**Background**
Car-body and casting plants want to hand spot-welding guns, castings and machine loading over to a machine. These loads are too heavy and too awkwardly placed for people or small robots. We need a six-axis industrial robot arm on its own floor stand, about 1,000 a year. It will work three shifts indoors, among weld spatter and dust.

**Goals**
- Carry 125 kg with the wrist centre 2,410 mm from the column's axis. The load's centre lies up to 200 mm ahead of the tool face and 200 mm off its axis.
- Serve stations all round the column, with no dead sector.
- Bring the wrist centre 3.0 m above the floor.
- Tilt the tool at least 100° each way.
- Turn the three main axes at 90°/s or more, and the three wrist axes at 130°/s or more.
- Return to a taught point within ±0.3 mm.

**Constraints**
- Arm and stand together weigh at most 1,400 kg, for the plants' hoists.
- The tool face follows ISO 9409-1-125-6-M10.
- The robot connects to an existing control cabinet: three-phase 400 V drives and 24 V for brakes. Power and signals arrive in two separate 26 mm cables.
- Air and signals for the tool must reach the forearm.
- If the supply fails, every axis holds its full load.
- Column, shoulder and elbow need mechanical end stops that halt the loaded arm from full speed without damage.
- Works cost is at most €32,000 without the cabinet.

**Design reasoning**

**What the load asks of each axis**

The payload weighs 125 × 9.81 = 1,226 N. With the wrist centre 195 mm behind the tool face, the load's centre lies up to √(395² + 200²) = 443 mm from it. I estimate 125 kg for the link arm, 150 kg for the forearm and 70 kg for the wrist, drives included.

The reach splits into 410 mm from column to shoulder, 1,000 mm of link arm and 1,001 mm from elbow to wrist centre. A stretched, level arm then loads the shoulder with about 6.6 kN·m, of which the payload makes 3.0. The elbow sees about 2.6 kN·m.

**Taking the weight off the shoulder**

A 5 kW servomotor gives 22 N·m lastingly at standstill. Through 180 to 1 at 85% efficiency that is 3.37 kN·m, and 3,000 rpm becomes 100°/s. This suits column and elbow, but it is half of what the shoulder needs.

| Option | What it takes | Verdict |
|---|---|---|
| Larger shoulder motor | 6,600 / (180 × 0.85) = 43 N·m lasting | A third motor size and a larger amplifier; loses on cost |
| Counterweight 0.6 m behind the shoulder | 4,200 / (9.81 × 0.6) = 714 kg | Breaks the mass limit |
| Oil cylinder on a nitrogen accumulator | About 40 kg | Chosen |

The cylinder has a 63 mm bore and a 32 mm rod, so oil acts on 2,313 mm². At 107 bar it pulls 24.7 kN. With the arm level its lever is 175 mm, which gives 4.3 kN·m; I count on 4.2 after friction. The motor keeps about 2.4 kN·m. With the arm upright the lever almost vanishes, as it should.

The worst place is the rear end of travel, 44° back with the forearm level in front. There the cylinder pushes the arm forward with about 3.3 kN·m, and the links' weight takes back little more than the payload adds. About 3.1 kN·m remain.

| Axis | To hold, kN·m | Lasting / peak, kN·m | Speed |
|---|---|---|---|
| A1 column | no weight | 3.37 / 9.18 | 100°/s |
| A2 shoulder | 3.1 | 3.37 / 9.18 | 100°/s |
| A3 elbow | 2.6 | 3.37 / 8.50 | 100°/s |
| A4 roll | 0.57 | 0.77 / 2.00 | 150°/s |
| A5 bend | 0.57 | 0.65 / 1.63 | 163°/s |
| A6 flange | 0.25 | 0.42 / 1.13 | 257°/s |

One motor serves A1 to A3, one reducer A1 and A2, and a 2 kW motor A4 to A6. That commonality serves the cost aim. The cycloidal reducers bring their own main bearings.

**Wrist motors behind the elbow**

Motors at the wrist joints would be simpler, but three of 9.8 kg a metre out add 0.29 kN·m to the elbow and sit in the spatter. Behind the elbow they balance the forearm instead. The price is three concentric shafts: a 50 mm tube for A4, a 30 mm tube for A5 and a 15 mm shaft for A6. Mitre gears and toothed belts carry the inner two to the bend axis. All this play lies ahead of the last reducers, which divide it by 110 and 70.

The 24-tooth wrist pulleys set the belt pull: 22 N·m / 30.6 mm = 720 N, against 900 N for a 15 mm high-power belt.

The elbow motor's pinion shaft has to cross these tubes. Raising the forearm's axis by 45 mm leaves 45 − 25 − 17 = 3 mm between them.

**More than a full turn**

A fixed stop and a dog meet before 360°. So the stop on the base is a flap that the column's dog tips through 22°, from one buffer to the other. The column turns 370°.

The stand lifts the mounting face to 560 mm. The wrist centre then reaches 560 + 865 + 2,001 = 3,426 mm; on the bare floor it would stop at 2,866.

**Materials and processes at 1,000 a year**

| Pieces | Material | Process | What it asks of the shape |
|---|---|---|---|
| Column, link arm, forearm, wrist body, swing housing | aluminium A356 | sand casting, milling | cored rooms, walls mostly of 12 to 18 mm, stock on the seats |
| Base | ductile iron | sand casting, milling | feet and reducer seat stand proud |
| Motor plates, roll housing | aluminium 6061-T6 | turning | all seats concentric |
| Pinion shafts | 16MnCr5 | turning, hobbing, hardening | run-outs for hob and slotting tool |
| Long shafts | hardened shaft steel | sawn ground stock | one outside diameter, shallow grooves |
| Cross shafts, pins, tool flange | 42CrMo4 | turning | plain steps |
| Barrel; gland and piston | S355; phosphor bronze | honed tube; turning | seal grooves |
| Stand | S235 | cut and welded | flat stock only |
| Junction box | DC01 | laser and bend | flat panels, one bent case |

The moving links are aluminium because iron at the same walls weighs 2.6 times as much. I choose sand over permanent moulds: metal moulds for metre-long cored castings would weigh on the cost at this volume.

The safety valve opens at 160 bar. The barrel's thinnest wall, under its seal groove, is 3.6 mm: 16 × 31.5 / 3.6 = 140 MPa, which S355 carries. In the link arm I estimate ±73 MPa at the step of the elbow plate under A1's peak torque; strain gauges must confirm it. Sand-cast A356-T6 lasts at only about ±60 MPa, and a crack there drops the load: the step must grow thicker until the sum stays well below that, at some cost in weight.

**Leading the cables past three joints**

Both cabinet cables end at a junction box on the base. A 54 mm conduit loops inside the base's drum to give slack for A1. A second runs from the column through the link arm to a clamp on the forearm. Clips divide its slack: 655 mm across the shoulder and 1,075 mm across the elbow. The tool cable runs through both to its plug on the forearm's flank; with the plug on the link arm, the user's lead would have to cross the elbow. The air hoses run outside from the clamp on. A bellows keeps spatter off the piston rod.

**Putting together, and taking apart**

1. Bolt both main reducers into the column, lower it onto the base, and drive the carrier screws through the 236 mm motor opening.
2. Bolt on the link arm, then the motors of A1 and A2, each with its pinion.
3. Fit the forearm with its elbow motor, then the wrist with its shafts, the hand and its belts, and last the three wrist motors.
4. Pin the counterbalance in place, and only then charge it.
5. Lay the conduits, fill the oil rooms and zero each axis with a gauge cartridge.

A main motor comes out with its pinion. Slotted slides and jack screws tension the rear belts, and eccentric idlers the wrist belts. Both counterbalance pins have puller threads.

**Verdicts**

- 125 kg at 2,410 mm: met in torque on every axis but A2, by calculation. A2 isn't shown: its 3.1 of 3.37 kN·m at the rear end rests on estimated masses, and nitrogen 25 K warmer would use up the rest. The links must be weighed and the nitrogen's charge lowered to suit, cold and warm; with the arm level the motor has about 1 kN·m to spare for that. The tilting loads on the reducers' main bearings are still to be checked with their supplier.
- All-round work: met, 370°. Height: met, 3.43 m for 3.0. Tilt: met, 120° each way for 100°.
- Speeds: met, 100°/s for 90 and at least 150°/s for 130.
- ±0.3 mm: to be tested.
- Mass: met by estimate, 975 + 280 = 1,255 kg of 1,400; to be weighed.
- Tool face: met, six M10 on a 125 mm circle round an 80 mm pilot. 400 V and 24 V, separate cables, air to the forearm: met, by the motors and their brakes, two 26 mm cables and two 10 mm hoses.
- Tool signals to the forearm: met, by the tool cable and its plug just ahead of the conduit's clamp. Whether the conduit still bends freely with this cable in it is to be tried.
- Holding without supply: met by calculation. A2's brake holds 36 × 180 = 6.5 kN·m and A5's 12 × 110 = 1.3. The wrist brakes act through belts, so a broken belt frees its axis. So the manual must have the belts renewed at half the life that their maker gives for a pull of 720 N, and keep people out of the load's swing unless it is propped.
- End stops: missed. A2 at full speed carries ½ × 1,200 kg·m² × (1.75 rad/s)² = 1.8 kJ before its rotor is counted, and a block buffer takes about 170 J. Only 29 mm lie between reducer and link arm there, so stop parts must be renewed after such a crash. Deep in the rear buffer's stroke the arm also dents the accumulator's strap. The elbow's like buffers face about 0.5 kJ, and the column's, with seven times the rubber, about 2.8 kJ. Shock absorbers sized for arm, rotor, weight and a motor still pushing must replace them all, A2's outside that gap. Its rear one must halt the arm short of the strap, which costs some travel, but the column must keep its full turn and the link arm still come down level.
- Three shifts in spatter: missed, as the link arm's step doesn't last yet. Its new shape has to be worked out between the elbow's reducer and the conduit. Lasting torques cover the holding loads, bar the doubt at A2; what speeding up and braking add in motor heat and reducer wear must be worked out from the plants' cycles. The covers are to be tested.
- €32,000: not costed; drives, castings and assembly must be priced before release. Shared drives, sand castings and the counterbalance serve it.

Two more weak spots: the stretched elbow needs about 1,047 of its 1,075 mm of conduit, which must be tried on the first arm. Heavy places of the forearm and link arm may hold small casting voids, so the first castings are to be cut open.

**Loads that could still fall or strike too hard**

The model that follows still lacks the thicker step and the shock absorbers. Both hold up its release, because people could be hurt.

design.py (build123d, millimetres) builds the pieces and their assembly, and ends with product, the parts list, where each made piece names the folder of its shop programs. Its other words: bodies: what moves as one, the first standing still; joins: how the copies of a body hold; joints: a tree, each at 0 in the pose drawn; stops: copies that meet at the end of a range; loops: pins that close a linkage; couples: gears, screws, belts and cables; followers: pushed along until they touch; springs: their two ends; cables: drawn only; order: each copy with the way it comes from, and how far; show: about six seconds of the product at work; stands: false if it is held, hung or bolted down; mounted: what a wall, door or bench holds; pushed: stays until it is moved on; bends: pressed aside as the other moves; yearly: how many are made in a year; spec: the ratings, loads, sizes and flows of such a product; drives: what moves each axis; tools: tool points with their payload. Part 1 of 6:

FILE: design.py
"""Six-axis industrial robot, 125 kg at 2,410 mm, with a hydropneumatic counterbalance, on its stand."""
import math
from functools import cache
from typing import NamedTuple

from build123d import *


# ---------------------------------------------------------------- axes and pose
STAND_H = 560  # floor to mounting face
SHOULDER = (410, 865)  # A2: out from A1, above the mounting face
LINK_L = 1000  # A2 to A3
FOREARM_L, FOREARM_RISE = 1000, 45  # A3 to the wrist centre
HAND_L = 195  # wrist centre to the tool flange
LEAN, RAISE, ROLL, BEND = -44, 6, -3, 48  # link arm from upright, forearm from level, A4, A5

# ---------------------------------------------------------------- standard sizes
PITCH = {3: 0.5, 4: 0.7, 5: 0.8, 6: 1, 8: 1.25, 10: 1.5, 12: 1.75, 16: 2, 20: 2.5, 24: 3}
CLEAR = {3: 3.4, 4: 4.5, 5: 5.5, 6: 6.6, 8: 9, 10: 11, 12: 13.5, 16: 17.5, 20: 22, 24: 25}
HEAD = {3: 5.5, 4: 7, 5: 8.5, 6: 10, 8: 13, 10: 16, 12: 18, 16: 24, 20: 30}  # ISO 4762
SOCKET = {3: 2.5, 4: 3, 5: 4, 6: 5, 8: 6, 10: 8, 12: 10, 16: 14, 20: 17}
SINK = {6: 11, 8: 15, 12: 20, 16: 26, 20: 32}  # counterbores
FINE = 1.5  # pitch of oil ports
KEY_W, KEY_SUNK, KEY_PROUD = 5, 3, 2.3  # DIN 6885 key, 5 x 5, on all wrist drives
KEY_SHORT, KEY_LONG = 16, 32
TIGHT, SLIP, SNUG = 0.04, 0.06, 0.012  # on the diameter: press fit, sliding pilot, bearing seat k5 or N7
BONDED, PRESSED, SLIDING = 0.05, 0.02, 0.02  # on the diameter, keyed hubs: on a motor with retaining compound, pressed against a shoulder, free to slide off
CIRCLIPS = {  # thickness, groove, its width, lugs, the ring's width, plier holes, gap
    15: (1, 14.3, 1.1, 3.6, 2.2, 1.7, 3.3), 17: (1, 16.2, 1.1, 3.8, 2.3, 1.7, 3.3),  # DIN 471
    32: (1.2, 33.7, 1.3, 5.4, 3.2, 2.5, 6.6), 55: (2, 58, 2.15, 6.8, 5, 2.5, 8), 72: (2.5, 75, 2.65, 7.8, 6.4, 3, 9.6),  # DIN 472
    30: (1.5, 29.2, 1.6, 0, 2.3, 0, 4), 50: (1.5, 49, 1.6, 0, 2.3, 0, 5)}  # snap rings WR, whose shallow grooves stay within the hard skin of the tubes
WASHERS = {6: (6.4, 12, 1.6), 8: (8.4, 16, 1.6), 12: (13, 24, 2.5), 16: (17, 30, 3), 24: (25, 44, 4)}  # ISO 7089
PILOT_PLAY, RUBBER_GRIP = 0.15, 0.3  # on the diameter: pilots in milled seats, seals and caps in their bores
LEAD_IN = 1  # chamfer of milled seats
FLOAT = 0.3  # end play of the sliding outer ring of a pair of bearings
SHEET, THICK_SHEET, BEND_R = 2.28, 3.04, 3


# ---------------------------------------------------------------- features
def spot(axis, at, level):
    """The point that lies at `level` along an axis, and at `at` across it."""
    u, v = at
    return Vector({"x": (level, u, v), "y": (u, level, v), "z": (u, v, level)}[axis])


def way(side):
    return spot(side[1], (0, 0), 1 if side[0] == "+" else -1)


def across(axis, level):
    return Pos(spot(axis, (0, 0), level)) * Location({"x": Plane.YZ, "y": Plane.XZ, "z": Plane.XY}[axis])


def polar(r, angle, centre=(0, 0)):
    return (centre[0] + r * math.cos(math.radians(angle)), centre[1] + r * math.sin(math.radians(angle)))


def ring(r, count, first=0, centre=(0, 0)):
    return [polar(r, first + 360 * k / count, centre) for k in range(count)]


def grid(du, dv, centre=(0, 0)):
    return [(centre[0] + a * du, centre[1] + b * dv) for a, b in ((1, 1), (-1, 1), (-1, -1), (1, -1))]


def about(centre, points):
    return [(centre[0] + u, centre[1] + v) for u, v in points]


def swung(points, angle, centre=(0, 0)):
    return [polar(v, angle + 90, polar(u, angle, centre)) for u, v in points]


def outline(points):
    """A polygon; a third number rounds that corner."""
    corners = [Vector(p[0], p[1]) for p in points]
    bends = []
    for k, (p, corner) in enumerate(zip(points, corners)):
        back, on = (corners[k - 1] - corner).normalized(), (corners[(k + 1) % len(corners)] - corner).normalized()
        r, half = p[2] if len(p) > 2 else 0, math.radians(back.get_angle(on)) / 2
        bends.append((corner + back * (r / math.tan(half)), corner + (back + on).normalized() * (r / math.sin(half) - r), corner + on * (r / math.tan(half))) if r else (corner,))
    edges = []
    for bend, following in zip(bends, bends[1:] + bends[:1]):
        edges += [Edge.make_three_point_arc(*bend)] if len(bend) > 1 else []
        edges.append(Edge.make_line(bend[-1], following[0]))
    face = Face(Wire(edges))
    return Sketch([face if face.normal_at().Z > 0 else -face])


def oblong(u0, u1, v0, v1, r=0):
    return outline([(u0, v0, r), (u1, v0, r), (u1, v1, r), (u0, v1, r)])


def circle(d, at=(0, 0)):
    with BuildSketch() as sketch:
        with Locations(at):
            Circle(d / 2)
    return sketch.sketch


def hexagon(flats):
    with BuildSketch() as sketch:
        RegularPolygon(flats / 2, 6, major_radius=False)
    return sketch.sketch


def sector(r0, r1, a0, a1):
    mid = (a0 + a1) / 2
    with BuildSketch() as sketch:
        with BuildLine():
            ThreePointArc(polar(r1, a0), polar(r1, mid), polar(r1, a1))
            Line(polar(r1, a1), polar(r0, a1))
            ThreePointArc(polar(r0, a1), polar(r0, mid), polar(r0, a0))
            Line(polar(r0, a0), polar(r1, a0))
        make_face()
    return sketch.sketch


def lobes(u0, r0, u1, r1):
    """Two circles on the u axis, and the tangents between them."""
    a = 90 - math.degrees(math.asin((r0 - r1) / (u1 - u0)))
    p, q = polar(r0, a, (u0, 0)), polar(r1, a, (u1, 0))
    with BuildSketch() as sketch:
        with BuildLine():
            Line(p, q)
            ThreePointArc(q, (u1 + r1, 0), (q[0], -q[1]))
            Line((q[0], -q[1]), (p[0], -p[1]))
            ThreePointArc((p[0], -p[1]), (u0 - r0, 0), p)
        make_face()
    return sketch.sketch


def blunt(sketch, r):
    """The same outline with all its corners rounded."""
    face = sketch.face()
    return Sketch([face.fillet_2d(r, face.vertices())])


def both_sides(half):
    """An outline from its corners on the +u side."""
    return outline(half + [(-p[0], *p[1:]) for p in half[::-1]])


def band(points, t, r):
    """The section of bent sheet, t thick, along the corners of its middle line; r is the inside radius."""
    runs = [(Vector(b) - Vector(a)).normalized() for a, b in zip(points, points[1:])]
    left, right = [], []
    for p, a, b in zip(points, runs[:1] + runs, runs + runs[-1:]):
        side = Vector(-a.Y - b.Y, a.X + b.X) * (t / 2 / (1 + a.dot(b)))
        turn = a.cross(b).Z
        inner, outer = (r, r + t) if abs(turn) > 1e-6 else (0, 0)
        left.append((p[0] + side.X, p[1] + side.Y, inner if turn > 0 else outer))
        right.append((p[0] - side.X, p[1] - side.Y, outer if turn > 0 else inner))
    return outline(right + left[::-1])


def slab(sketch, axis, a, b, mode=Mode.ADD, draft=0, edge=0):
    """Extrudes a sketch from a to b along an axis, with draft toward b, or with its rims rounded."""
    run = spot(axis, (0, 0), b - a).normalized()
    face = (across(axis, a) * sketch).face()
    face = face if face.normal_at().dot(run) > 0 else -face
    solid = extrude(face, abs(b - a), dir=run, taper=draft, mode=Mode.PRIVATE).solid()
    if edge:
        solid = solid.fillet(edge, [e for e in solid.edges() if abs((e @ 0.5 - e @ 0.25).dot(run)) < 1e-6])
    add(solid, mode=mode)


def disc(d, axis, a, b, at=(0, 0), mode=Mode.ADD, draft=0, edge=0):
    slab(circle(d, at), axis, a, b, mode, draft, edge)


def spun(profile, axis="z", at=(0, 0), mode=Mode.ADD):
    """Revolves (radius, level) corners about an axis."""
    origin, run = spot(axis, at, 0), way("+" + axis)
    out = way("-z") if axis == "x" else way("-x")
    revolve(Plane(origin, x_dir=out, z_dir=out.cross(run)) * outline(profile), Axis(origin, run), mode=mode)


class Turned(NamedTuple):
    """A stepped round piece: (diameter, level where that step ends), outside and inside."""
    start: float
    outside: list
    inside: list = []
    edge: float = 0.5

    @property
    def end(self):
        return self.outside[-1][1]

    def side(self, inner):
        """(radius, level) corners of the outside or the bore; ends and shoulders are chamfered, grooves are not."""
        steps = (self.inside or [(0, self.end)]) if inner else self.outside
        sign, last = (-1 if inner else 1), len(steps) - 1
        size = [sign * d for d, _ in steps]
        sunk = [0 < k < last and max(size[:k]) > size[k] < max(size[k + 1:]) for k in range(last + 1)]
        points, z0 = [], self.start
        for k, (d, z1) in enumerate(steps):
            r, c = d / 2, self.edge if d else 0
            before = c and (k == 0 or size[k] - size[k - 1] > 3 * c and not sunk[k - 1])
            after = c and (k == last or size[k] - size[k + 1] > 3 * c and not sunk[k + 1])
            points += [(r - sign * c, z0), (r, z0 + c)] if before else [(r, z0)]
            points += [(r, z1 - c), (r - sign * c, z1)] if after else [(r, z1)]
            z0 = z1
        return points


def turned(piece, axis="z", mode=Mode.ADD):
    bore = piece.side(True)
    while len(bore) > 2 and bore[-1][0] == bore[-2][0] == 0:
        bore.pop()
    shut = [(0, piece.end)] if bore[-1][0] and not piece.inside else []
    if bore[-1][0] == 0 and bore[-1][1] < piece.end:
        shut = [(0, piece.end)]
    spun(piece.side(False) + shut + bore[::-1], axis, mode=mode)


class Pad(NamedTuple):
    """A round face of a casting that is cast with stock and milled flat."""
    point: Vector
    out: Vector
    d: float
    inner: float


class Seat(NamedTuple):
    """A bored seat with a lead-in; `cored` is the diameter that is open under its floor."""
    point: Vector
    out: Vector
    d: float
    depth: float
    cored: float
    above: float


class Groove(NamedTuple):
    """A circlip's groove in a seat; `point` lies level with its inner wall."""
    point: Vector
    out: Vector
    d: float
    width: float
    bore: float


class Holes(NamedTuple):
    """Drilled, reamed or tapped holes; `sink` is a counterbore's (diameter, depth)."""
    points: list
    out: Vector
    d: float
    depth: float
    pitch: float = 0
    through: bool = False
    sink: tuple = ()
    reamed: bool = False


def pad(side, level, d, inner=0, at=(0, 0)):
    return Pad(spot(side[1], at, level), way(side), d, inner)


def seat(side, level, d, depth, cored=0, at=(0, 0), above=0):
    return Seat(spot(side[1], at, level), way(side), d, depth, cored, above)


def drilled(side, level, points, d, depth, **more):
    return Holes([spot(side[1], p, level) for p in points], way(side), d, depth, **more)


def tapped(side, level, points, m, depth, through=False, pitch=0):
    return drilled(side, level, points, m, depth, pitch=pitch or PITCH[m], through=through)


def cleared(side, level, points, m, depth, sunk=0):
    return drilled(side, level, points, CLEAR[m], depth, through=True, sink=(SINK[m], sunk) if sunk else ())


def groove(side, level, bore, at=(0, 0)):
    return Groove(spot(side[1], at, level), way(side), *CIRCLIPS[bore][1:3], bore)


def slanted(axis, level, at, angle, m, depth):
    """A tapped hole across an axis, which opens toward `angle`."""
    return Holes([spot(axis, at, level)], spot(axis, polar(1, angle), 0), m, depth, PITCH[m])


def spot_face(holes, d):
    """The milled face round a hole, for a plug's sealing ring or a shoulder."""
    return Pad(holes.points[0], holes.out, d, 0)


def passage(holes, d, depth):
    """Tapped holes that go on through as drillings."""
    return [holes._replace(d=d, depth=depth, pitch=0, through=True), holes]


def ports(side, level, points, depth):
    """Oil ports for taper plugs."""
    return passage(tapped(side, level, points, 10, 11, pitch=1), 8, depth)


def cutters(feature):
    """The solids that a seat or a set of holes takes away."""
    if isinstance(feature, Pad):
        return []
    if isinstance(feature, Groove):
        return [Solid.make_cylinder(feature.d / 2, feature.width, Plane(feature.point, z_dir=feature.out))]
    r, deep = feature.d / 2, feature.depth
    if isinstance(feature, Seat):
        mouth = [(r + LEAD_IN, 0), (r, -LEAD_IN)] if not feature.above else [(r, feature.above)]
        steps, points = [(0, feature.above), *mouth, (r, -deep), (0, -deep)], [feature.point]
    else:
        over = 2 if feature.pitch or not feature.through else 0.5
        mouth = [(feature.sink[0] / 2, over), (feature.sink[0] / 2, -feature.sink[1]), (r, -feature.sink[1])] if feature.sink else [(r, over)]
        core, run_out = r - feature.pitch / 2, deep + 3 * feature.pitch
        foot = [(r, -deep), (core, -deep), (core, -run_out), (0, -run_out)] if feature.pitch else [(r, -deep), (0, -deep)]
        steps, points = [(0, over), *mouth, *([(r, -deep - 0.5), (0, -deep - 0.5)] if feature.through else foot)], feature.points
    tool = Solid.revolve(Face(Wire.make_polygon([(a, 0, b) for a, b in steps])), 360, Axis.Z)
    return [tool.moved(Location(Plane(p, z_dir=feature.out))) for p in points]


def machine(features):
    if tools := [tool for feature in features for tool in cutters(feature)]:
        add(tools, mode=Mode.SUBTRACT)


def keyway(bore, a, b, width=KEY_W, proud=KEY_PROUD):
    slab(oblong(0, bore / 2 + proud, -width / 2, width / 2), "z", a, b, Mode.SUBTRACT)


def key_seats(d, seats):
    """Closed key seats on the +x side of a shaft along z: (middle, length)."""
    for middle, length in seats:
        reach = (length - KEY_W) / 2
        slot = Pos(0, middle) * Rot(0, 0, 90) * lobes(-reach, KEY_W / 2, reach, KEY_W / 2)
        slab(slot, "x", d / 2 - KEY_SUNK, d / 2 + 1, Mode.SUBTRACT)


def involute(angle):
    return math.tan(angle) - angle


def half_tooth(module, teeth, r, backlash):
    """Half the angle that a 20 degree involute tooth takes up at radius r."""
    pitch_r, pressure = module * teeth / 2, math.radians(20)
    base_r = pitch_r * math.cos(pressure)
    return math.pi / 2 / teeth - backlash / 2 / pitch_r + involute(pressure) - involute(math.acos(min(base_r / r, 1)))


# ---------------------------------------------------------------- bought drives
class Reducer(NamedTuple):
    """Along z toward the output; z = 0 is the back of the case's flange."""
    flange_d: float
    flange_t: float
    spigot_d: float
    spigot_l: float
    carrier_d: float
    out: float
    screw: int
    case_ring: list
    sunk: float
    carrier_screw: int
    carrier_ring: list
    input_d: float
    input_end: float
    pilot_d: float = 0
    recess: tuple = ()  # in the output face: diameter, depth, and the bore behind it


MAIN = Reducer(480, 40, 380, 70, 330, 65, 16, ring(218, 24, 7.5), 17, 16, ring(103, 12, 15), 56, 0, 150)
ELBOW = Reducer(330, 28, 266, 55, 250, 55, 12, ring(148, 16, 11.25), 0, 12, ring(111, 24, 7.5), 56, 15, 160)
ROLLER = Reducer(208, 42, 160, 28, 140, 54, 8, ring(92, 20, 9), 0, 12, [polar(58, a) for a in (62, 90, 118, 242, 270, 298)], 64, 25, recess=(40, 10, 34))
BENDER = Reducer(184, 28, 150, 24, 140, 40, 8, ring(84, 16), 0, 8, ring(58, 16, 11.25), 40, 14, recess=(80, 8, 32))
HAND = Reducer(160, 25, 128, 24, 114, 30, 6, ring(72, 12, 15), 7, 8, ring(50, 12, 15), 40, 10)
RATIO = {"Main": 180, "Elbow": 180, "Roll": 120, "Bend": 110, "Hand": 70}
RATED = {"Main": 7000, "Elbow": 3400, "Roll": 800, "Bend": 650, "Hand": 450}  # N m; each bears 2.5 times that while speeding up
PILOT_L, CARRIER_GRIP, CARRIER_TAP = 6, 92, {8: 23, 12: 31}
OIL_WAY, ROLL_DOWEL, DOWEL_D, DOWEL_L = (0, -60), (-54, 0), 12, 40  # through the carrier of a main reducer; in the face of the roll reducer's


class Motor(NamedTuple):
    """The shaft points along +z from the flange's face."""
    square: float
    flange_t: float
    length: float
    spigot_d: float
    screw: int
    holes: list
    shaft_d: float
    shaft_l: float
    key_w: float


BIG = Motor(192, 15, 220, 180, 12, ring(107.5, 4, 45), 32, 58, 10)  # 180 spigot, 215 hole circle
SMALL = Motor(150, 12, 192, 130, 10, ring(82.5, 4, 45), 24, 50, 8)  # 130 spigot, 165 hole circle
MOTOR_KEY_PROUD, MOTOR_SPIGOT_L, MOTOR_SHOULDER, MOTOR_COLLAR = 3.3, 4, 5, 6
BEARINGS = {"6002": (15, 32, 9), "6203": (17, 40, 12), "6306": (30, 72, 19), "6907": (35, 55, 10), "6910": (50, 72, 12), "61820": (100, 125, 13),
            "HK1516-2RS": (15, 21, 16), "HK3020-2RS": (30, 37, 20), "NK17/16": (17, 25, 16)}
SEALS = {"Motor plate seal": (50, 72, 8), "Elbow seal": (34, 47, 7), "Roll seal": (50, 72, 8), "Tube seal": (30, 37, 4), "Carrier seal": (30, 40, 7),
         "Hand shaft seal": (15, 21, 4), "Cartridge seal": (22, 35, 7), "Journal seal": (35, 47, 7), "Bend shaft seal": (17, 25, 4)}
CAP_D, CAP_T = 32, 5  # sealing caps
PIVOT_D, PIVOT_OD, PIVOT_W, PIVOT_OUTER_W = 35, 55, 35, 20  # spherical plain bearing GEM 35 ES-2RS
BUFFER_W, BUFFER_T, BUFFER_L, BUFFER_GRIP, BUFFER_TAP = 40, 24, 45, 4, 14  # blocks on A2 and A3, struck on their ends; the screw's head lies 15 under their 20 of stroke
STOP_BUFFER = (80, 60, 12, 16)  # on A1: diameter, height, stud, its length
CONDUIT_D, CONDUIT_GRIP, TOOL_CABLE_D = 54, 53, 18
CLIP_W, CLIP_T, CLIP_REACH = 25, 3, 42  # rubber-lined clips on the conduit: width, thickness, from the screw to the conduit
CLIP_RISE = CONDUIT_GRIP / 2 + CLIP_T
GROMMET_D, GROMMET_LIP, GROMMET_RIM, SLEEVE_L = 63, 73, 3, 24
# An axis is zeroed where the feeler of its cartridge, pressed down by a dial gauge, drops deepest into the notch on the next link.
GAUGE_THREAD, GAUGE_TAP, FEELER_L = 8, 12, 30
ZERO_FACE, PLUG_BOSS = 24, 36  # cartridges and notches stand on faces milled from the reducers' seats, and oil plugs with sealing rings on milled bosses
NOTCH_D, NOTCH_H, NOTCH_SHANK, NOTCH_DEPTH = 10, 9, 6, 2
NOTCH = Turned(-10, [(NOTCH_SHANK + PRESSED, 0), (NOTCH_D, NOTCH_H)])
GAUGE_SPAN = FEELER_L + 1 + NOTCH_H  # from a cartridge's seat to that of its notch
GAUGE_PLATE, NECK_PLATE, HAND_PLATE = [(half, [(u, v), (u, -v)]) for half, u, v in (((12, 28), 0, 20), ((6, 34), 0, 26), ((22, 32), 4, 22))]  # half sizes, screws


def notch_hole(side, level, at):
    return drilled(side, level, [at], NOTCH_SHANK, 12, reamed=True)


def plate_holes(side, level, sizes, at, angle=0):
    return tapped(side, level, swung(sizes[1], angle, at), 4, 7)


# ---------------------------------------------------------------- stand
PLATE_T, PLATE_X, PLATE_Y, PLATE_CUT, PLATE_EDGE = 25.4, 550, 525, 210, 1
LEG, LEG_FLANGE, LEG_WEB, LEG_EDGE, LEGS = 120, 10, 8, 1, grid(275, 460)
FOOT, FOOT_T, FOOT_HOLES, ANCHOR_D = 240, 12.7, grid(92, 92), 22
LEG_L = STAND_H - PLATE_T - FOOT_T
BASE_STUDS = [(455, 125), (455, -125)]  # under the junction box, where no bolt goes in
FOOT_BOLT = (110, 385)
BASE_BOLTS = [*grid(*FOOT_BOLT), *grid(*FOOT_BOLT[::-1])[1:3], *BASE_STUDS]
BASE_PINS, BASE_PIN_D, BASE_PIN_L = [(0, 395), (0, -395)], 20, 50
PIN_SHANK, PIN_SHANK_L = 16, 44  # through the stand's plate, with a nut under it
PLATE_CUTS = [drilled("+z", 0, ring(500, 16, 11.25), 25, PLATE_T, through=True), tapped("+z", 0, BASE_BOLTS, 24, PLATE_T, True),
              drilled("+z", 0, BASE_PINS, PIN_SHANK, PLATE_T, through=True, reamed=True)]

# ---------------------------------------------------------------- base, drum and junction box
BASE_R, FOOT_TOP, BASE_TOP, BASE_WALL = 412, 30, 400, 15
TOE_R, SKIRT_R, SKIRT_ARC, BASE_RIB_AT, BASE_RIB_ARC = 34, 371, 34, 30, 15  # angles from the middle of a foot
DRUM_R, DRUM_Z, DRUM_FROM, DRUM_TO = 363, (110, 500), 30, 179.8
DRUM_MID, DRUM_HOLE = sum(DRUM_Z) / 2, 8
DRUM_SCREWS = [(a, DRUM_MID + h) for a in (34, 176) for h in (-140, 140)]  # angle, height
LAP_TO = 39  # a strap laps the front end of each shell, as far as this angle
BEAD_D, BEAD_Z, BEAD_FROM, BEAD_TO = 6, 455, 42, 170
UPRIGHT_X, UPRIGHT_Y, UPRIGHT_TOP, UPRIGHT_WALL = (335, 412), (140, 178), 495, 18
# The trailing stop is an upright flap: the dog under the column tips it over onto the far buffer, so that A1 makes more than a full turn
STOP_X, STOP_NOSE, STOP_T, STOP_PIVOT_Z, STOP_L, STOP_ARM, STOP_SWING = (333, 393), 312, 38.1, 62, 397, 330, 11
STOP_PIN_D, STOP_PIN_L, STOP_PIN_THREAD, STOP_LUG_T = 20, 80, 16, 32
STOP_PAD, STOP_BUFFER_X = STOP_T / 2 + STOP_BUFFER[1], STOP_NOSE + STOP_BUFFER[0] / 2
STOP_BUFFERS = [slanted("x", STOP_BUFFER_X, *swung([(s * STOP_PAD, STOP_ARM)], -s * STOP_SWING, (0, STOP_PIVOT_Z)), 90 + s * (90 - STOP_SWING), STOP_BUFFER[2], 19) for s in (1, -1)]
DOG_X, DOG_T, DOG_HALF, DOG_Z, DOG_TOOTH, DOG_SUNK = 311, 76.2, 58, (429, 464, 489), (16, 24), 17  # z of tip, root and seat; half widths of tip and root
DOG_SCREWS = grid(19, 40)
EAR_R, EAR_Z = 355, (420, 457)  # at the dog's height the drum's ears and post are cut back to this radius
DOG_CUTS = [cleared("-y", DOG_Z[1], [(y, DOG_T / 2 + x) for x, y in DOG_SCREWS], 16, DOG_Z[2] - DOG_Z[1], DOG_SUNK)]
A1_ZERO_R, A1_ZERO, DRAIN_Y, DRAIN_Z = 405, (23, 113), 176, 372  # angles of notch and cartridge
A1_NOTCH, BASE_DRAIN = notch_hole("+z", UPRIGHT_TOP, polar(A1_ZERO_R, A1_ZERO[0])), tapped("+y", DRAIN_Y, [(0, DRAIN_Z)], 20, 17, pitch=FINE)
DRAIN_FACE = spot_face(BASE_DRAIN, PLUG_BOSS + 1)
BOX_X, BOX_Y, BOX_Z = (UPRIGHT_X[1], 700), 145, (85, 440)
BOX_MID = sum(BOX_Z) / 2
BOX_WINDOW, BOX_SCREWS = (43, 55), grid(95, 115, (0, BOX_MID))  # half sizes of the cable window
BOX_WAY, BOX_EARTH, AIR_INLETS, BULKHEAD_D = (88, 230), (0, 390), [(590, 150), (640, 150)], 16
DOOR_OPENING, DOOR_SIZE, DOOR_SWING, DOOR_GAP, GASKET_T = (112, 148), (125, 162), 222, 2, 3
HANDLE_AT, LATCH_D, LATCH_BACK, SPINDLE_D, SPINDLE_SQUARE = (88, BOX_MID), 16, -10, 12, 8
HINGE_D, HINGE_L, HINGE_Z, HINGE_AT = 12, 50, (BOX_MID - 110, BOX_MID + 110), (8, -5)  # its axis: off the case, off the door's edge
HOOD, HOOD_H, HOOD_ENTRY, TRUNK_D = (42, 26), 76, 42, 26  # heavy connector, size 32A: half sizes, height, length of its gland; its cable
TAIL, TAIL_GRIP = 40, 24  # of that cable: free, and in the box's gland
HOOD_NECK = Pos(18 - HOOD[0], 0, 20 - HOOD_H) * Rot(0, -135, 0)
ELBOWS, ELBOW_THREAD, ELBOW_OUT, ELBOW_REACH = [((531, 355), 11), ((479, 389), 42)], 32, 38, 44  # angled glands in the box's far side: place, and the way they point
TRAY_AT, TRAY_SKEW, TRAY_X, TRAY_Y, TRAY_H, TRAY_COVER_L = (548, 0), -18, (-54, 54), (-104, 104), 60, 96
BASE_CUTS = [
    drilled("+z", FOOT_TOP, BASE_BOLTS, CLEAR[24], FOOT_TOP, through=True),
    *[pad("-z", 0, 74, at=p) for p in BASE_BOLTS],
    drilled("+z", FOOT_TOP - 2, BASE_PINS, BASE_PIN_D, FOOT_TOP - 2, through=True, reamed=True),
    pad("+z", BASE_TOP, 340, 144), seat("+z", BASE_TOP, MAIN.pilot_d, PILOT_L + 2), tapped("+z", BASE_TOP, MAIN.carrier_ring, 16, 32),
    drilled("+z", BASE_TOP - PILOT_L - 2, [(0, -OIL_WAY[1])], 12, BASE_TOP - PILOT_L - DRAIN_Z), drilled("+y", DRAIN_Y, [(0, DRAIN_Z)], 13, DRAIN_Y + OIL_WAY[1] + 8), DRAIN_FACE, BASE_DRAIN,
    drilled("+x", UPRIGHT_X[1], [(0, STOP_PIVOT_Z)], STOP_PIN_D, UPRIGHT_WALL, through=True, reamed=True),
    tapped("+x", UPRIGHT_X[1] - STOP_PIN_L, [(0, STOP_PIVOT_Z)], STOP_PIN_THREAD, STOP_LUG_T, True), *STOP_BUFFERS, spot_face(A1_NOTCH, ZERO_FACE), A1_NOTCH,
    tapped("+x", BOX_X[0], BOX_SCREWS, 8, 18, True), tapped("+x", BOX_X[0], [BOX_EARTH], 6, 18, True),
    *[Holes([Vector(*polar(DRUM_R, s * a), z)], Vector(*polar(1, s * a)), 6, 18, PITCH[6], True) for a, z in DRUM_SCREWS for s in (1, -1)]]

# ---------------------------------------------------------------- counterbalance: along x from its rear pivot
# Oil on the rod's side, at 90 bar with the link arm upright and 107 bar with it level, pulls with up to 25 kN and takes up to 4,200 N m off A2.
CYLINDER_Y, REAR_PIVOT, LUG = -238, (-376, 787), (-176, -24)  # the lug lies in the link arm's frame
BORE, BARREL_D, ROD_D, BLOCK = 63, 75, 32, 46
EYE_R, EYE_W, EYE_RECESS, EYE_FACE, AIR_ROOM = 62, 42, 84, 120, 50
VALVE_X, VALVE_TOP, GALLERY_X = (385, 450), 170, 408
TIE_D, TIE_RODS, TIE_X, TIE_THREAD = 10, grid(34, 34), (102, 461), 24
ACCUMULATOR_Z, ACCUMULATOR_R, ACCUMULATOR_X = 125, 83, (110, 362)
GAUGE_Z, SAFETY_Z, COUPLING_Z, BREATHER_X = 0, 65, (108, 146), 80
ROD_L, ROD_EYE_R, ROD_EYE_W, NECK_L, NECK_D, ROD_SOCKET = 369, 42, 16, 105, 48, 24
ROD_FLATS, FLATS_L = 27, 16  # for a spanner, under the bellows
FLATS_FROM = ROD_L - ROD_SOCKET - 4 - FLATS_L
PIVOT_SHOULDER, PIVOT_CORE = 49, 44  # each outer ring lies between a shoulder and a circlip
PULLER, LUG_PULLER = [tapped("-z", level, [(0, 0)], m, deep, pitch=FINE) for level, m, deep in ((-10, 27, 9), (-3, 20, 14))]  # in the heads of both pins, round their screws
BELLOWS_R, BELLOWS_FOLDS, BELLOWS_FROM = 52, 12, 452
BELLOWS_VENT, BELLOWS_VENTS = 6, [polar(37, a) for a in (-120, -60)]  # it breathes and drains through its first fold, under the rod and facing the valve block
STRAP_T, STRAP_W, STRAP_R, STRAP_FOOT = 4.76, 40, 10, 62
STRAP_LINE = [(48, BLOCK + STRAP_T / 2), (92, BLOCK + STRAP_T / 2), (92, 186), (124, 218), (380, 218), (VALVE_X[1] + STRAP_T / 2, 184), (VALVE_X[1] + STRAP_T / 2, 108)]
BARREL = Turned(EYE_FACE - 5, [(BARREL_D - SLIP, 388), (70.2, 392.15), (BARREL_D - SLIP, VALVE_X[0] + 12)], [(BORE, VALVE_X[0] + 12)], 1)
GLAND = Turned(420, [(56 - SLIP, 424), (51.2, 428.15), (56 - SLIP, 440), (44 + TIGHT, 464)], [(ROD_D + 0.06, 427), (42, 435), (ROD_D + 0.06, 464)])
PISTON, BONDED_SEAL_T = Turned(0, [(BORE - 0.08, 24), (53, 32), (BORE - 0.08, 40)], [(SINK[20], 22.5), (21, 30), (ROD_D, 40)]), 1.5
PISTON_ROD = Turned(0, [(ROD_D, ROD_L)], edge=1)
PIVOT_PIN = Turned(-10, [(62, 0), (PIVOT_D + SNUG, 88)], [(PULLER.d - FINE, 6), (CLEAR[16], 88)], 1)  # it is overhung, and its head is wider than its eye's bore
LUG_PIN, LUG_RECESS = Turned(-3, [(42, 0), (PIVOT_D + SNUG, 68)], [(LUG_PULLER.d - FINE, 68)]), 43
EYE_CAP = Turned(-6, [(96, 0), (EYE_RECESS + 0.1, 8)], edge=1.5)
ROD_CUTS = [tapped("-z", 0, [(0, 0)], 20, 35), tapped("+z", ROD_L, [(0, 0)], 20, 35)]
REAR_NIPPLE, ROD_NIPPLE = tapped("+z", EYE_R, [(0, 0)], 6, 8), slanted("y", 0, polar(ROD_EYE_R, 140), 140, 6, 8)
ROD_LOCK = tapped("+y", NECK_D / 2, [(18 - NECK_L, 0)], 6, (NECK_D - ROD_D) / 2, True)  # the stud goes in with thread locker, and a set screw locks the eye on the rod
PIVOT_CUTS = [seat("-y", -ROD_EYE_W, PIVOT_OD - TIGHT, ROD_EYE_W + PIVOT_OUTER_W / 2, PIVOT_CORE), groove("-y", -PIVOT_OUTER_W / 2, PIVOT_OD),
              seat("+y", ROD_EYE_W, PIVOT_SHOULDER, ROD_EYE_W - PIVOT_OUTER_W / 2, PIVOT_SHOULDER)]
REAR_EYE_CUTS = [
    pad("-y", -EYE_W, 98, 78), seat("-y", -EYE_W, EYE_RECESS, EYE_W - ROD_EYE_W, PIVOT_CORE), seat("+y", EYE_W, EYE_RECESS, EYE_W - ROD_EYE_W, PIVOT_CORE), *PIVOT_CUTS,
    pad("+x", EYE_FACE, 140, AIR_ROOM), seat("+x", EYE_FACE, BARREL_D, 5, AIR_ROOM), tapped("+x", EYE_FACE, TIE_RODS, TIE_D, 20),
    tapped("-y", -BLOCK, [(BREATHER_X, 0)], 20, 23, True, FINE), tapped("+z", BLOCK, [(STRAP_FOOT, 0)], 8, 14), *passage(REAR_NIPPLE, 4, EYE_R - PIVOT_OD / 2)]
ROD_EYE_CUTS = [pad("-y", -ROD_EYE_W, 76, PIVOT_CORE - 2), pad("+y", ROD_EYE_W, 76, PIVOT_CORE - 2), *PIVOT_CUTS, ROD_LOCK,
                pad("-x", -NECK_L, NECK_D + 2), seat("-x", -NECK_L, ROD_D, ROD_SOCKET), tapped("-x", ROD_SOCKET - NECK_L, [(0, 0)], 20, 32), *passage(ROD_NIPPLE, 4, ROD_EYE_R - PIVOT_OD / 2)]
VALVE_CUTS = [  # the gallery opens into the wider bore, so that the gland's seal passes clear of it
    seat("-x", VALVE_X[0], BARREL_D, 12), seat("-x", VALVE_X[0] + 12, 59, 21), seat("-x", VALVE_X[0] + 33, 56, 22), seat("-x", VALVE_X[1] - 10, 44, 10, 44),
    cleared("+x", VALVE_X[1], TIE_RODS, TIE_D, VALVE_X[1] - VALVE_X[0]), tapped("+x", VALVE_X[1], [(0, ACCUMULATOR_Z)], 8, 16),
    drilled("+z", VALVE_TOP, [(GALLERY_X, 0)], 14, VALVE_TOP - 22), tapped("+z", VALVE_TOP, [(GALLERY_X, 0)], 20, 16, pitch=FINE),
    tapped("-x", VALVE_X[0], [(0, ACCUMULATOR_Z)], 22, 17, pitch=FINE),
    drilled("-y", -BLOCK, [(GALLERY_X, z) for z in (SAFETY_Z, *COUPLING_Z)], 6, BLOCK), tapped("-y", -BLOCK, [(GALLERY_X, SAFETY_Z)], 20, 16, pitch=FINE),
    tapped("-y", -BLOCK, [(GALLERY_X, z) for z in (GAUGE_Z, *COUPLING_Z)], 12, 15, pitch=FINE)]

# ---------------------------------------------------------------- column
DECK_R, DECK_Z, COLUMN_WALL = 449, (507, 529), 18
A1_SEAT = BASE_TOP + MAIN.out
HOUSING_R, RIM_Y, A2_SEAT = 262, -123, -75
TO_PLATE, A2_WALL = 170, 29  # reducer seat to motor plate, and the wall under it
A1_PLATE, A2_PLATE = A1_SEAT + TO_PLATE, A2_SEAT + TO_PLATE
MOTOR_OPENING, MOTOR_WELL, WELL_FILLET = 236, 312, 8
# Both walls of the neck run out round the motor well in haunches, which lead their pull into the tower
HAUNCH_R, HAUNCH_Z, HAUNCH_TURN = (196, 172), (600, 780), -9
HAUNCH_TOE, HAUNCH_KNEE, HAUNCH_TIP = -70, (85, 662, 140), 145
PLATE_SCREWS = [polar(128, q + a) for q in range(0, 360, 90) for a in (-20, 20)]
MOTOR_PLATE = Turned(-5, [(MOTOR_OPENING - PILOT_PLAY, 0), (276, 30)], [(56, 14), (72, 25), (BIG.spigot_d, 30)], 1)
PLATE_PORTS = ports("+z", MOTOR_PLATE.end, ring(107, 2), MOTOR_PLATE.end - MOTOR_PLATE.start)  # oil fill and vent
MOTOR_PLATE_CUTS = [cleared("+z", MOTOR_PLATE.end, PLATE_SCREWS, 10, MOTOR_PLATE.end), tapped("+z", MOTOR_PLATE.end, BIG.holes, BIG.screw, 23), *PLATE_PORTS]
REAR_BOX_Y, REAR_BOX_TOP, REAR_BOX_FLOOR = 189, 712, DECK_Z[0] + SLEEVE_L
LOOP_R, SIDE_WAY = 275, (-150, 655)  # the conduits turn inside the nose of the trailing stop
DECK_WAYS, WAY_Z, WAY_BOSS = [(162, 20), (197, 45)], 535, 88  # the A1 loop and the arm's conduit pass the deck aslant, so that they bend gently: angle round it, lean
WAYS = [Rot(0, 0, angle) * Pos(LOOP_R, 0, WAY_Z) * Rot(lean, 0, 0) for angle, lean in DECK_WAYS]
SIDE_LEADS = list(zip(ring(14, 4, 45), (13, 9, 9, 13)))  # to the motors of A1 and A2: place in the seal, diameter
COVER_SCREWS = [(-398, 694), (-378, 574), (-54, 576), (-54, 692)]
COVER_OUTLINE, REAR_BOX_FRONT = [(-412, 705, 8), (-388, 562, 8), (-42, 562, 14), (-42, 705, 8)], -36
# The cover lies on a foam gasket on a milled land; shoulder screws hold the gasket at two thirds of its thickness
COVER_OPENING, GASKET_W = [(-383, 679, 10), (-368, 589, 10), (-160, 589, 10), (-93, 636, 10), (-93, 679, 10)], 10
LAND_Y, COVER_SHOULDER = -REAR_BOX_Y - 2, (8, 5)
COVER_LAND, COVER_HOLES = pad("-y", LAND_Y, 410, at=(-227, 634)), tapped("-y", LAND_Y, COVER_SCREWS, 6, 11)
BOARD_AT, BOARD_WALL_Y, BOARD_SIZE, BOARD_T, STANDOFF_L = (-285, 634), -130, (150, 84), 1.6, 10
BOARD_HOLES, BOARD_CORNER = [(u * (BOARD_SIZE[0] / 2 - 5), v * (BOARD_SIZE[1] / 2 - 5)) for u in (-1, 0, 1) for v in (-1, 1)], 3
MOTOR_JACKS = [(22 * k - 59, 30) for k in range(6)]  # on the board, each at its first pin
CABINET_JACKS, BRAKE_INLET = [(x + 10, y) for x, y in MOTOR_JACKS], (-28, -33)
SEGMENT_R, SEGMENT_MID, SEGMENT_ARC, SEGMENT_T, SEGMENT_SUNK = (198, 242), 218, (-136, -44), 25.4, 17.5
SEGMENT_LIFT = 0.2  # the segment stands on sleeves, which fill the reducer's counterbores and carry the screws' preload
SEGMENT_SLEEVE = Turned(0, [(SINK[16] - 0.4, MAIN.sunk + SEGMENT_LIFT)], [(17, MAIN.sunk + SEGMENT_LIFT)], 0.3)
SEGMENT_SCREWS = [p for p in MAIN.case_ring if SEGMENT_ARC[0] < math.degrees(math.atan2(p[1], p[0])) < SEGMENT_ARC[1]]
SEGMENT_BUFFERS = [slanted("z", SEGMENT_T / 2, polar(SEGMENT_MID, end), end + turn, 6, BUFFER_TAP) for end, turn in zip(SEGMENT_ARC, (-90, 90))]
SEGMENT_CUTS = [cleared("+z", SEGMENT_T, SEGMENT_SCREWS, 16, SEGMENT_T, SEGMENT_SUNK), tapped("+z", SEGMENT_T, [polar(SEGMENT_MID, a) for a in (-120, -90, -60)], 16, SEGMENT_T, True), *SEGMENT_BUFFERS]
PIVOT_FACE, PIVOT_SEAT, PIVOT_TAP = CYLINDER_Y + PIVOT_W / 2, PIVOT_PIN.end - PIVOT_W + 1, 28
A2_ZERO_R, A2_ZERO, A2_NOTCH_Y = 272, 139, -129  # cartridge and notch meet with the link arm upright
A1_GAUGE = tapped("+z", UPRIGHT_TOP + GAUGE_SPAN, [polar(A1_ZERO_R, A1_ZERO[1])], GAUGE_THREAD, GAUGE_TAP)
A2_NOTCH = notch_hole("-y", A2_NOTCH_Y, polar(A2_ZERO_R, A2_ZERO, SHOULDER))
STEP_R, STEP_LOW, STEP_Z, RAMP_X, BRACKET_Y = 388, 552, 577, (58, 94), -186  # the near step ramps up into a hump over the conduit
DECK_HOLES = cleared("+z", DECK_Z[1], [polar(414, a) for a in (30, 46, 62, 78, 94, 106, 126, 142)], 6, DECK_Z[1] - DECK_Z[0])  # the casting is screwed to its fixture by these
SPARE_THREADS = [tapped("+z", STEP_Z, grid(22, 20, (150, -290)), 8, 12), tapped("-y", BRACKET_Y, [(224, 622), (256, 604)], 6, 10)]  # for the user's cable holders
POCKET_Z, DECK_CLIP_AT, BRACKET_CLIP_AT, BRACKET_CLIP_Y, BRACKET_SLOPE = 534, (334, -88), (235, 590), -204, 40  # under the step (radius, angle), and on the bracket
DECK_CLIP, BRACKET_CLIP = tapped("-z", POCKET_Z, [polar(*DECK_CLIP_AT)], 8, 11), tapped("-y", BRACKET_CLIP_Y, [BRACKET_CLIP_AT], 8, 12)
A1_PLATE_FACE, A1_PLATE_SEAT = pad("+z", A1_PLATE, 278, 230), seat("+z", A1_PLATE, MOTOR_OPENING, 32, MOTOR_OPENING)
A2_PLATE_FACE, A2_PLATE_SEAT = pad("+y", A2_PLATE, 278, 230, SHOULDER), seat("+y", A2_PLATE, MOTOR_OPENING, A2_WALL + 1, MOTOR_OPENING, SHOULDER)
A2_ROOM_R, DRAIN_BORE = HOUSING_R - 20, 16  # the drain lies at the floor of the oil room
A2_DRAIN_AT = polar(A2_ROOM_R - 1 - DRAIN_BORE / 2, -90, SHOULDER)
COLUMN_PLUGS = [tapped("+y", A2_PLATE, [polar(165, 90, SHOULDER)], 20, A2_WALL, True, FINE), tapped("+y", A2_PLATE, [A2_DRAIN_AT], 20, 17, pitch=FINE)]  # fill and drain, for taper plugs that seal in their threads
A1_GAUGE_FACE = spot_face(A1_GAUGE, ZERO_FACE + 1)
COLUMN_EARTH, DOG_HOLES = tapped("-y", BOARD_WALL_Y, [(-200, 602)], 6, 14, True), tapped("-z", DOG_Z[2], about((DOG_X, 0), DOG_SCREWS), 16, 35)
DOG_BOSS_R, DOG_BOSS_Y = 42, 26
COLUMN_CUTS = [
    pad("-z", A1_SEAT, 484, 374), seat("-z", A1_SEAT, MAIN.spigot_d, 42, MAIN.spigot_d), tapped("-z", A1_SEAT, MAIN.case_ring, 16, 30),
    A1_PLATE_FACE, A1_PLATE_SEAT, tapped("+z", A1_PLATE, PLATE_SCREWS, 10, 18),
    pad("-y", A2_SEAT, 482, 374, SHOULDER), seat("-y", A2_SEAT, MAIN.spigot_d, 47, MAIN.spigot_d, SHOULDER), tapped("-y", A2_SEAT, about(SHOULDER, MAIN.case_ring), 16, 30),
    A2_PLATE_FACE, A2_PLATE_SEAT, tapped("+y", A2_PLATE, about(SHOULDER, PLATE_SCREWS), 10, 18),
    pad("-y", PIVOT_FACE, 78, at=REAR_PIVOT), seat("-y", PIVOT_FACE, PIVOT_D, PIVOT_SEAT, at=REAR_PIVOT), tapped("-y", PIVOT_FACE + PIVOT_SEAT, [REAR_PIVOT], 16, PIVOT_TAP, True),
    COVER_HOLES, tapped("-y", BOARD_WALL_Y, about(BOARD_AT, BOARD_HOLES), 3, 8),
    A1_GAUGE_FACE, *passage(A1_GAUGE, CLEAR[6], UPRIGHT_TOP + GAUGE_SPAN - DECK_Z[0]), spot_face(A2_NOTCH, ZERO_FACE), A2_NOTCH, COLUMN_EARTH, DECK_HOLES, *SPARE_THREADS, DECK_CLIP, BRACKET_CLIP,
    COLUMN_PLUGS[0], *passage(COLUMN_PLUGS[1], DRAIN_BORE, 62),
    *[pad("-z", DOG_Z[2], 102, at=(DOG_X, y)) for y in (DOG_BOSS_Y, -DOG_BOSS_Y)], DOG_HOLES]

# ---------------------------------------------------------------- link arm: along z from A2
LINK_OUT, LINK_MID, LINK_IN, LINK_WALL = -338, -220, -144, 18  # y of the outer face, the widest line and the inner face
LINK_ROWS = [(0, 136, 189, 148), (130, 127, 182, 143), (280, 113, 167, 128), (460, 99, 151, 114), (640, 85, 139, 101), (820, 72, 131, 95), (1000, 62, 134, 95)]  # z, half widths

LINK_SWELL = (4, 1, 0, 0, 3, 13, 13)  # row by row, the wall swells inward into a thick, round-cornered rim at the upper mouth, where the tube's twist passes to the elbow plate
HUB_R, HUB_Y, DOME_R, DOME_AT, DOME_WALL, GUSSETS = 195, (A2_SEAT - MAIN.out, -186), 82, (0, -78), 15, ((10, 132), (208, 104))  # gussets from the dome: angle, reach
ELBOW_SEAT = -150
HEAD_R, HEAD_Y, HEAD_RIM_Y = 146, (ELBOW_SEAT - ELBOW.out, -242), -250
MOUTH_Z, MOUTH_EDGE = 14, 5  # the lower mouth sweeps from here into the hub, with a round lip
LUG_R, LUG_FACE, LUG_BACK = 58, -277, -175
FORK_SLOT, FORK_GAP, FORK_BOSS = 39, PIVOT_W + 0.2, 46  # as cast, and between the two milled bosses that take the inner ring
FLANK_END, WEB_X, WEB_FILLET, FORK_FILLET = LUG[1] - 20, -98, 20, 8
FORK_WEB = [(-200, FLANK_END), (WEB_X + WEB_FILLET, FLANK_END), (WEB_X + WEB_FILLET, 5), (-200, 110)]  # the rear flank runs on behind the fork to the hub
FORK_OUTLINE = [(-260, 85), (-170, 36, 20), (-128, 0, 20), (-131, FLANK_END, 10), (WEB_X + 10, FLANK_END, 10), (WEB_X + 10, -100, 10), (-260, -100)]  # its lip clears the rod eye over the buffer's whole stroke
FORK_FACES = [pad(side, CYLINDER_Y + s * FORK_GAP / 2, FORK_BOSS + 4, at=LUG) for side, s in (("+y", -1), ("-y", 1))]
WINDOW_Z, WINDOW, WINDOW_PLATE, WINDOW_SUNK = 531, 48, 59, 2
LINK_BOSSES = grid(30, 40, (0, 315))
NECK_Y, NECK_INNER_R = -194, 139  # the neck comes as near the elbow reducer as its screws allow
OVERRUN, A2_RANGE, A3_RANGE = 1.5, (0, 93 - LEAN), (-248, 20)  # the buffers meet their stops this far past the ranges
RIB_R, RIB_Y, RIB_ARC = (198, 240), -118, (SEGMENT_ARC[1] + LEAN + A2_RANGE[1] + OVERRUN, 360 + SEGMENT_ARC[0] + LEAN - OVERRUN)  # its ends are the stops of A2
LINK_FLAT, LINK_FLAT_AT = 112, 183  # the stops of A3: from the centre line, from the elbow
A2_GAUGE_Y, A3_ZERO = A2_NOTCH_Y - GAUGE_SPAN, (20, -200)  # A3's cartridge and notch meet with the forearm square to the link arm
A2_GAUGE, A3_NOTCH = tapped("-y", A2_GAUGE_Y, [polar(A2_ZERO_R, A2_ZERO)], GAUGE_THREAD, GAUGE_TAP), notch_hole("+y", LINK_IN, (A3_ZERO[0], LINK_L + A3_ZERO[1]))
# The casting is screwed to its fixture through the rib and the neck
RIB_HOLES, NECK_HOLES = cleared("+y", RIB_Y, [polar(228, a) for a in (149, 155, 161)], 6, RIB_Y - A2_GAUGE_Y), cleared("+y", NECK_Y, [(x, 845) for x in (-45, -20, 5)], 6, NECK_Y - HEAD_RIM_Y)
LUG_HEAD = LUG_FACE + 10  # the pin stands on the floor of its seat, with its head just clear of the fork
LUG_FLOOR = LUG_HEAD + LUG_PIN.end
GUIDE_OUTLINE, GUIDE_SCREWS = [(60, 290, 8), (132, 256, 8), (198, 608, 4), (158, 658, 4), (60, 658, 8)], [(80, 360), (80, 620)]
BAR_AT, BAR_SIZE, BAR_T, BAR_SLANT, BAR_SCREWS = (150, 585), (8, 96), 7.94, -6, [(0, -60), (0, 55)]  # a flat bar stiffens the plate's free corner
BAR_CUTS = [tapped("-z", 0, BAR_SCREWS, 5, BAR_T, True)]
SPOT_FACE, WASHER_SEAT = 2, 25
HEAD_HOLES = cleared("-y", HEAD_Y[1], about((0, LINK_L), ELBOW.carrier_ring), 12, HEAD_Y[0] - HEAD_Y[1])._replace(sink=(WASHER_SEAT, SPOT_FACE))
# Inside one of the four bosses a clip grips the conduit, and parts its slack between A2 and A3; the screw is reached through the inner wall
LINK_CLIP, LINK_CLIP_SLANT = tapped("+y", LINK_OUT + LINK_WALL, LINK_BOSSES[2:3], 8, 12), 20
CLIP_ACCESS = drilled("+y", LINK_IN, LINK_BOSSES[2:3], 18, LINK_WALL, through=True)
LINK_EARTH = tapped("-y", HEAD_Y[1] - 5, [(-70, 985)], 6, 14)
LINK_CUTS = [
    pad("+y", HUB_Y[0], 286, 144), seat("+y", HUB_Y[0], MAIN.pilot_d, PILOT_L + 2, 140), tapped("+y", HUB_Y[0], MAIN.carrier_ring, 16, 32),
    pad("+y", HEAD_Y[0], 256, 154, (0, LINK_L)), seat("+y", HEAD_Y[0], ELBOW.pilot_d, PILOT_L + 2, at=(0, LINK_L)),
    tapped("+y", LINK_IN, GUIDE_SCREWS, 6, LINK_WALL, True), RIB_HOLES, NECK_HOLES, spot_face(A3_NOTCH, ZERO_FACE), A3_NOTCH, CLIP_ACCESS,
    spot_face(A2_GAUGE, ZERO_FACE), *passage(A2_GAUGE, CLEAR[6], LINK_IN - A2_GAUGE_Y), plate_holes("-y", A2_GAUGE_Y, GAUGE_PLATE, polar(A2_ZERO_R, A2_ZERO), A2_ZERO),
    HEAD_HOLES, seat("-y", LUG_FACE, LUG_RECESS, LUG_HEAD + 0.5 - LUG_FACE, at=LUG), seat("-y", LUG_HEAD + 0.5, PIVOT_D, LUG_PIN.end - 0.5, at=LUG), tapped("-y", LUG_FLOOR, [LUG], 16, LUG_BACK - LUG_FLOOR, True),
    tapped("-y", LINK_OUT - 3, LINK_BOSSES, 8, LINK_WALL + 3, True), LINK_EARTH]

# ---------------------------------------------------------------- forearm: along x from A3
FOREARM_END, FOREARM_R, FOREARM_WALL, ELBOW_R, A3_MOTOR_Y = 537, 104, 12, 168, 115
FOREARM_ROWS = [(20, 114, -158, 160, 70), (140, 113, -130, 158, 78), (260, 110, -101, 152, 88), (370, 105, -78, 148, 96), (480, 101, -57, 147, 98)]  # x, half width, bottom, top, corner
AXIS = (0, FOREARM_RISE)
MOTOR_PITCH, CASE_Y, CASE_ROOM = 156, 96, 72
MOTOR_SEATS = {"roll": (-195, FOREARM_RISE - MOTOR_PITCH), "bend": (-217, FOREARM_RISE + MOTOR_PITCH), "hand": (-267, FOREARM_RISE)}  # x, z
# The two belt motors stand on slotted slides, which jack screws push away from the middle boss to tension the belts
BELT_SEATS, MOTOR_BOSS = [MOTOR_SEATS["roll"], MOTOR_SEATS["bend"]], 72
SLIDE, SLIDE_T, SLIDE_SLOTS, SLIDE_TRAVEL = (57, CASE_Y), 9.53, grid(26, 84), 6  # half sizes over its ears
JACK_HOLES, JACK_HEAD = tapped("+x", SLIDE[0], [(y, SLIDE_T / 2) for y in (-87, 87)], 5, 11), 3.5
SPANNER_WAY = (30, 6)  # a channel across the belt case under each pair of jack screws: width, depth
SLIDE_CUTS = [tapped("-z", 0, SMALL.holes, SMALL.screw, SLIDE_T, True), JACK_HOLES]
BELT_WINDOWS = [(-172, -84), (-188, 123)]  # for the belt gauge
REAR_WALL_X, REAR_BEARING_X, ELBOW_WALL_Y, ELBOW_SEAL_Y = -153, -147, -93, -75
GUARD_W, GUARD_H, GUARD_WALL, GUARD_FOOT, GUARD_GRIP, GUARD_ARCH = 90, 56, 6, 16, 67, 22  # the foot arches over the motor
GUARD_ROWS = [(0, GUARD_W, GUARD_H, 36), (-70, 91, 67, 46), (-140, 91, 79, 56), (-205, 90, 85, 60), (-260, 86, 78, 56), (-302, 78, 58, 42), (-327, 68, 28, 19)]  # x, half width, height, corner
GUARD_RIMS, GUARD_SCREWS = (258, -216), [(26, 39), (-26, 39)]
POSTS, POST_EDGE = ([(93, 190), (93, 246, 40), (68, 272, 16), (66, 326, 28)], [(84, -130), (84, -180, 40), (62, -212, 30), (60, -290, 28)]), 24  # half outlines of the rounded posts for rail and guards
GUARD_CUTS = [tapped("+x", 0, GUARD_SCREWS, 8, GUARD_FOOT, True)]
RAIL_AT, RAIL_SLOPE, RAIL_L, RAIL_W, RAIL_H = (-186, 324), 13.5, (-70, 516), 70, 57
RAIL_SCREWS, RAIL_STUDS, RAIL_R = (0, 490), [(65, 28), (365, 28)], 4
RAIL_FRAME = Pos(RAIL_AT[0], 0, RAIL_AT[1]) * Rot(0, RAIL_SLOPE, 0)
CLAMP_AT, CLAMP_SLANT, CLAMP_L, CLAMP_H, CLAMP_SCREWS = (307, -184, 52), 25, 50, 52, (-38, 38)  # where the conduit enters, and its slant toward the flank
CLAMP_FRAME = Pos(CLAMP_AT) * Rot(0, 0, CLAMP_SLANT) * Location(Plane((0, 0, 0), x_dir=(0, 0, 1), z_dir=(1, 0, 0)))
CLAMP_HOLES = Holes([(CLAMP_FRAME * Pos(h, 0, CLAMP_L / 2)).position for h in CLAMP_SCREWS], Vector(polar(1, CLAMP_SLANT - 90)), 8, 19, PITCH[8])
CLAMP_EDGE, CLAMP_GRIP = 14, 19
CLAMP_CUTS = [cleared("+y", CLAMP_GRIP, [(h, CLAMP_L / 2) for h in CLAMP_SCREWS], 8, CLAMP_GRIP)]
SIDE_Y, WEDGE_Y, WEDGE_FACE = -131, LINK_IN - BUFFER_T, LINK_FLAT + BUFFER_L  # a wedge on the flat beside the elbow carries the buffers of A3
LINK_ENDS = [(limit + s * OVERRUN - 90 - LEAN - RAISE, s) for limit, s in zip(A3_RANGE, (-1, 1))]  # where the link arm lies at each stop, and the side that it strikes with
ELBOW_BUFFERS = [slanted("y", WEDGE_Y + BUFFER_T / 2, *swung([(LINK_FLAT_AT, s * WEDGE_FACE)], angle), angle - 90 * s, 6, BUFFER_TAP) for angle, s in LINK_ENDS]
A3_LUG_Y = (-130, LINK_IN + GAUGE_SPAN)
A3_GAUGE = tapped("+y", A3_LUG_Y[1], [A3_ZERO], GAUGE_THREAD, GAUGE_TAP)
LUG_HOLES = cleared("+y", A3_LUG_Y[1], about(A3_ZERO, [(-18, 0), (18, 0)]), 6, A3_LUG_Y[1] - A3_LUG_Y[0])
FIXTURE_LUGS, FIXTURE_LUG_Y = [(-100, 214), (126, 174), (225, 168)], 5  # the casting is screwed to its fixture by these
FLANK_BOSSES = [(400, -100, 96), (308, -110, -23)]
PLUG_SEAT = (478, -116, 8)  # boss for the field plug
FIELD_PLUG_AT = tapped("-y", PLUG_SEAT[1], [PLUG_SEAT[::2]], 8, 14)
FIXTURE_HOLES = cleared("+y", FIXTURE_LUG_Y, FIXTURE_LUGS, 6, 2 * FIXTURE_LUG_Y)
ELBOW_PORT, ELBOW_PORT_Z, ELBOW_SUMP = (0, ELBOW_WALL_Y + 8), ELBOW_R + 5, 119  # fill and drain, into pockets behind the reducer
FOREARM_PLUGS = [tapped(side, level, [ELBOW_PORT], 20, 17, pitch=FINE) for side, level in (("+z", ELBOW_PORT_Z), ("-z", -ELBOW_PORT_Z))]
A3_GAUGE_FACE = spot_face(A3_GAUGE, ZERO_FACE)
